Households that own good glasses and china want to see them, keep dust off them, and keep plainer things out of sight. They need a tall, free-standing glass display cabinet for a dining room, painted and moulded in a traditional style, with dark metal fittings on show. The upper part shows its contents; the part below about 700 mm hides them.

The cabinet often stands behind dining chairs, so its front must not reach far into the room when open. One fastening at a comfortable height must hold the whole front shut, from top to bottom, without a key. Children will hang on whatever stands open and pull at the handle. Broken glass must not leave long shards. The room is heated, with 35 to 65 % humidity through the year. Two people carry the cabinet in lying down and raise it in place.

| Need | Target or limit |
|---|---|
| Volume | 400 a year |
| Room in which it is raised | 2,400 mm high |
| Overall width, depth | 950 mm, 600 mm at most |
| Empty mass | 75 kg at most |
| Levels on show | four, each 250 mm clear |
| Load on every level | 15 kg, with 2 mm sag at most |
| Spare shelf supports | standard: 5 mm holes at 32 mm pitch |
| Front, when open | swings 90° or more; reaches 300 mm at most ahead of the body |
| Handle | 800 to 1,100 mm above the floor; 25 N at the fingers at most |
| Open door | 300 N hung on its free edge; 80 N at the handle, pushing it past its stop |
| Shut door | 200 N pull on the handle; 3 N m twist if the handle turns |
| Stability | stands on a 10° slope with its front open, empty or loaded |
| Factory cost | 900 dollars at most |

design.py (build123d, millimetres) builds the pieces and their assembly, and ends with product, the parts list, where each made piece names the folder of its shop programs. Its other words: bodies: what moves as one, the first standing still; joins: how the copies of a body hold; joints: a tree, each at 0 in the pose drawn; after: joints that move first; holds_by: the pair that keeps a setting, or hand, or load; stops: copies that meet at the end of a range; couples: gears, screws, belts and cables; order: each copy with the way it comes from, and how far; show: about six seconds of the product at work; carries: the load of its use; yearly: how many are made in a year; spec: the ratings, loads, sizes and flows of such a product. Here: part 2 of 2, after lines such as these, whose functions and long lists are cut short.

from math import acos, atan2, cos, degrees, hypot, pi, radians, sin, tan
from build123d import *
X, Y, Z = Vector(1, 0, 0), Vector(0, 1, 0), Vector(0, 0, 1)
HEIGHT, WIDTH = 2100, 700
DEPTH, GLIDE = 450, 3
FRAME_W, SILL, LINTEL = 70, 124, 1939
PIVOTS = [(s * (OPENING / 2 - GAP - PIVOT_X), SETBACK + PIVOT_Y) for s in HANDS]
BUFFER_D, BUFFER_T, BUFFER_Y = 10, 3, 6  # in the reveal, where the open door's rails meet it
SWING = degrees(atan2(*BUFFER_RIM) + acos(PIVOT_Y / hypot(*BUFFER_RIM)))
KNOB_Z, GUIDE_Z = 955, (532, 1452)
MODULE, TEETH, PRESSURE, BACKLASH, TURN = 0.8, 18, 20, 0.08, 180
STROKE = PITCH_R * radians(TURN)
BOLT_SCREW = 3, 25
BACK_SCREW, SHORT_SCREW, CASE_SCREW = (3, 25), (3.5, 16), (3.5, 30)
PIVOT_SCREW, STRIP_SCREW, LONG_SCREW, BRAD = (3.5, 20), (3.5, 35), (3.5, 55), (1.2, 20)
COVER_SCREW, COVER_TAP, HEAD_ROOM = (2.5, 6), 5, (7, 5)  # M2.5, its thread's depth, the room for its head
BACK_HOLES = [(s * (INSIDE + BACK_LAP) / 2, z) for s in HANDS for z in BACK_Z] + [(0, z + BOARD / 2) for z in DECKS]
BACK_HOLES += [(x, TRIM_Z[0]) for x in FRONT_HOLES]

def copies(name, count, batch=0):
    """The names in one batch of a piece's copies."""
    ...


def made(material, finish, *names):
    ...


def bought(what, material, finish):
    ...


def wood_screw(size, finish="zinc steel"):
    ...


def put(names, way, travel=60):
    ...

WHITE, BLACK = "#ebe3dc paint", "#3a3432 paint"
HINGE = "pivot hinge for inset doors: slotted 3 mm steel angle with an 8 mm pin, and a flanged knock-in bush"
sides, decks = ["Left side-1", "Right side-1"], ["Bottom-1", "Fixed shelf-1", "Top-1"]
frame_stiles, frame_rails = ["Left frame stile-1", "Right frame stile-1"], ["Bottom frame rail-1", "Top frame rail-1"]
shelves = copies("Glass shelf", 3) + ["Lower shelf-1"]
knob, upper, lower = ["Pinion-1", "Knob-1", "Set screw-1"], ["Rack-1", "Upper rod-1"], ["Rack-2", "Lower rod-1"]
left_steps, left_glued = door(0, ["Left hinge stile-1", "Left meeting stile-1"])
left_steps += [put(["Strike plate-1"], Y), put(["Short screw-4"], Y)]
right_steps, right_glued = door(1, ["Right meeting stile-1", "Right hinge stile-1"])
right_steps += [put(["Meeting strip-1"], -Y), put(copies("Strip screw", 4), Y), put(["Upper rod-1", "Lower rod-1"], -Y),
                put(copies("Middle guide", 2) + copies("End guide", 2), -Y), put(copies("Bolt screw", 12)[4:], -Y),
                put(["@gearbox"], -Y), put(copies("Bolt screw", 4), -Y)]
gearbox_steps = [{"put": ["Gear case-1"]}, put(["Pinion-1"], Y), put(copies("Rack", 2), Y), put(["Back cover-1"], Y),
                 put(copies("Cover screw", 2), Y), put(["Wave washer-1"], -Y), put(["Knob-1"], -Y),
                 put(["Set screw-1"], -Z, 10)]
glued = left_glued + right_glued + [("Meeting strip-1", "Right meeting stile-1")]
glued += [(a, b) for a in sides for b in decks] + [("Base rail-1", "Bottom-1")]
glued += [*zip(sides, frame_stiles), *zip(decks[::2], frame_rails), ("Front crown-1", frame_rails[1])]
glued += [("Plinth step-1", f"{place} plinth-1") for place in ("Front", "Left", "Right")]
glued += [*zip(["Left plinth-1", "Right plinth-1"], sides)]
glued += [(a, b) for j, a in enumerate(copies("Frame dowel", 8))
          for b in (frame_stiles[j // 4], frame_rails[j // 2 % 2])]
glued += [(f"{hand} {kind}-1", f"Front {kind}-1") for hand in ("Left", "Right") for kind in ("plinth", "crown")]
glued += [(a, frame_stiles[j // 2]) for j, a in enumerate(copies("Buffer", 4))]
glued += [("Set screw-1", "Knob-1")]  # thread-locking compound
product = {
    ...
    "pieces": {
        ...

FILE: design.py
        **made("pine", WHITE, "Left frame stile", "Right frame stile", "Bottom frame rail", "Top frame rail",
               "Front crown", "Left crown", "Right crown", "Front plinth", "Left plinth", "Right plinth", "Door stop",
               "Base rail", "Left hinge stile", "Left meeting stile", "Right meeting stile", "Right hinge stile",
               "Bottom door rail", "Middle door rail", "Top door rail", "Long bead", "Short bead", "Meeting strip"),
        **made("MDF", WHITE, "Raised panel"),
        **made("cast steel", BLACK, "Gear case", "Middle guide", "End guide", "Keeper", "Knob"),
        **made("mild steel S235", "blackened steel", "Upper rod", "Lower rod"),  # waxed: no paint to rub off
        **made("alloy steel 42CrMo4", "blackened steel", "Pinion", "Rack"),  # cut as sold, at 30 HRC

        **made("steel DC01", "zinc steel", "Back cover"),
        "Pane": bought("toughened glass pane 4 mm, cut to size", "glass", "clear"),
        "Glass shelf": bought("toughened glass shelf 6 mm, polished edges", "glass", "light green glass"),
        "Door pivot": bought(HINGE, "steel", "nickel"),
        "Pivot bush": bought(HINGE, "acetal (POM)", "white plastic"),
        "Buffer": {"bought": f"FOOT {BUFFER_D}x{BUFFER_T}", "finish": "clear"},
        "Magnetic catch": bought("magnetic catch 20 N with slotted holes", "ABS", "white plastic"),
        "Strike plate": bought("strike disc 14 x 2 for a magnetic catch", "steel", "zinc steel"),
        # The cabinet stands by itself; its owner also screws this bracket to the wall
        "Wall bracket": bought("anti-tip angle bracket 40 x 40 x 20 x 2", "steel", "zinc steel"),
        "Shelf pin": bought("shelf support 5 mm with a collar and a soft sleeve", "steel", "nickel"),
        "Glide": bought("knock-in glide 16 x 3 with a ribbed 5 mm stem", "PA6", "white plastic"),
        "Frame dowel": bought("fluted beech dowel 10 x 50", "beech", "beech"),
        "Door dowel": bought("fluted beech dowel 8 x 40", "beech", "beech"),
        "Panel spacer": bought("self-adhesive rubber panel spacer 40 x 6 x 2.5", "rubber", "black rubber"),
        "Brad": bought("brad nail 1.2 x 20", "steel", "zinc steel"),
        "Wave washer": bought("wave spring washer 10.5 x 16 x 0.2, 1.3 high when free, 50 N at 0.7", "spring steel",
                              "blackened steel"),
        "Cover screw": {"bought": "ISO7045 M{}x{}".format(*COVER_SCREW), "finish": "zinc steel"},
        "Set screw": {"bought": "ISO4026 M4x5", "finish": "blackened steel"},
        "Bolt screw": wood_screw(BOLT_SCREW, "blackened steel"),
        "Case screw": wood_screw(CASE_SCREW),
        "Hinge screw": wood_screw(PIVOT_SCREW),
        "Short screw": wood_screw(SHORT_SCREW),
        "Long screw": wood_screw(LONG_SCREW),
        "Strip screw": wood_screw(STRIP_SCREW),
        "Back screw": wood_screw(BACK_SCREW),
    },
    "bodies": {
        "case": sides,
        "left door": [name for step in left_steps for name in step["put"]]
        + copies("Door pivot", 2) + copies("Hinge screw", 6),
        "right door": [name for step in right_steps + gearbox_steps for name in step["put"]
                       if name not in knob + upper + lower + ["@gearbox"]]
        + copies("Door pivot", 2, 1) + copies("Hinge screw", 6, 1),
        "knob": knob, "upper rod": upper, "lower rod": lower,
    },
    "joins": [[a, b, "glue"] for a, b in glued]
    + [[a, b, "press"] for a, b in zip(copies("Glide", 4), ["Front plinth-1"] * 2 + sides)]
    + [[a, b, "press"] for a, b in zip(copies("Pivot bush", 4), frame_rails * 2)]
    + [[pin, sides[j // 8], "press"] for j, pin in enumerate(copies("Shelf pin", 16))]  # pushed in by hand
    + [[shelves[j % 8 // 2], pin, "rests"] for j, pin in enumerate(copies("Shelf pin", 16))],
    "joints": [
        {"name": "right door", "type": "hinge", "on": "case", "moves": "right door", "at": [*PIVOTS[1], SILL],
         "axis": Z, "range": [0, SWING], "after": {"knob": TURN}, "holds_by": ["Upper rod-1", "Keeper-2"]},
        {"name": "left door", "type": "hinge", "on": "case", "moves": "left door", "at": [*PIVOTS[0], SILL],
         "axis": -Z, "range": [0, SWING], "after": {"knob": TURN, "right door": SWING},
         "holds_by": ["Magnetic catch-1", "Strike plate-1"]},
        {"name": "knob", "type": "hinge", "on": "right door", "moves": "knob", "at": [0, 0, KNOB_Z], "axis": Y,
         "range": [0, TURN], "holds_by": ["Wave washer-1", "Knob-1"]},
        {"name": "upper rod", "type": "slide", "on": "right door", "moves": "upper rod", "at": [0, 0, KNOB_Z],
         "axis": -Z, "range": [0, STROKE]},
        {"name": "lower rod", "type": "slide", "on": "right door", "moves": "lower rod", "at": [0, 0, KNOB_Z],
         "axis": Z, "range": [0, STROKE]},
    ],
    "couples": [{"follows": name, "drive": "knob", "ratio": STROKE / TURN, "between": [rack, "Pinion-1"]}
                for name, rack in (("upper rod", "Rack-1"), ("lower rod", "Rack-2"))],
    "stops": [
        *[{"joint": name, "at": at, "between": [rack, "Gear case-1"]}
          for name, rack in (("upper rod", "Rack-1"), ("lower rod", "Rack-2")) for at in (0, STROKE)],
        {"joint": "left door", "at": 0, "between": ["Left meeting stile-1", "Door stop-1"]},
        {"joint": "right door", "at": 0, "between": ["Right meeting stile-1", "Door stop-1"]},
        {"joint": "left door", "at": SWING, "between": ["Bottom door rail-1", "Buffer-1"]},
        {"joint": "right door", "at": SWING, "between": ["Bottom door rail-2", "Buffer-3"]},
    ],
    "order": [
        {"put": sides[:1]}, put(decks, X), put(sides[1:], X),
        {"group": "face frame",
         "steps": [{"put": frame_stiles[:1]}, put(copies("Frame dowel", 4), X), put(frame_rails, X),
                   put(copies("Frame dowel", 4, 1), X), put(frame_stiles[1:], X)]},
        put(["@face frame"], -Y),
        put(["Plinth step-1", "Front crown-1"], -Y), put(copies("Long screw", 6), Y), put(["Front plinth-1"], -Y),
        put(["Left plinth-1", "Left crown-1"], -X, 80), put(copies("Case screw", 8), X),
        put(["Right plinth-1", "Right crown-1"], X, 80), put(copies("Case screw", 8, 1), -X), put(["Base rail-1"], Y),
        put(["Door stop-1"], Z), put(copies("Case screw", 2, 8), Z),
        put(["Door stop-2"], Y), put(copies("Case screw", 2, 9), Y),
        put(["Magnetic catch-1", "Wall bracket-1"], -Z), put(copies("Short screw", 3), -Z), put(copies("Glide", 4), -Z),
        put(copies("Pivot bush", 4)[::2], Z), put(copies("Pivot bush", 4)[1::2], -Z),
        # Tape keeps the head pivots in their bushes until the doors are slid between the pivots
        put(copies("Door pivot", 4)[::2], Z), put(copies("Door pivot", 4)[1::2], -Z),
        {"group": "left door", "steps": left_steps}, put(["@left door"], -Y, 120), put(copies("Hinge screw", 6), Y),
        {"group": "gearbox", "steps": gearbox_steps}, {"group": "right door", "steps": right_steps},
        put(["@right door"], -Y, 120), put(copies("Hinge screw", 6, 1), Y),
        put(copies("Buffer", 2), X, 20), put(copies("Buffer", 2, 1), -X, 20),
        put(copies("Keeper", 2), -Y), put(copies("Bolt screw", 4, 3), -Y),
        # Pins and shelves go in last, in the home, once the bracket is fixed: the shelves tilt in through the open doors.
        # They are listed before the back only to give them a straight way in
        put(copies("Shelf pin", 8), X), put(copies("Shelf pin", 8, 1), -X), put(shelves, Y, DEPTH),
        put(["Back-1"], Y), put(copies("Back screw", len(BACK_HOLES)), Y),
    ],
    "show": [
        {"move": {"knob": TURN}, "seconds": 1.2},
        {"move": {"right door": SWING}, "seconds": 1.2},
        {"move": {"left door": SWING}, "seconds": 1.2},
        {"move": {"left door": 0}, "seconds": 1},
        {"move": {"right door": 0}, "seconds": 1},
        {"move": {"knob": 0}, "seconds": 1},
    ],
    "carries": [{"on": [name], "newtons": 150} for name in shelves + decks[:2]],

    "spec": {"size": [835, 570, HEIGHT], "grams": 75000,
             "work": [{"drive": "knob", "by": "hand", "out": "upper rod", "travel": 22, "newtons": 40}],
             "loads": [{"joint": "knob", "newton_metres": 3}, {"on": "Knob-1", "newtons": 200, "way": -Y},
                       {"on": "Right meeting stile-1", "newtons": 300, "way": -Z},
                       {"joint": "right door", "newtons": 80}]},  # the furniture test of an open door
}
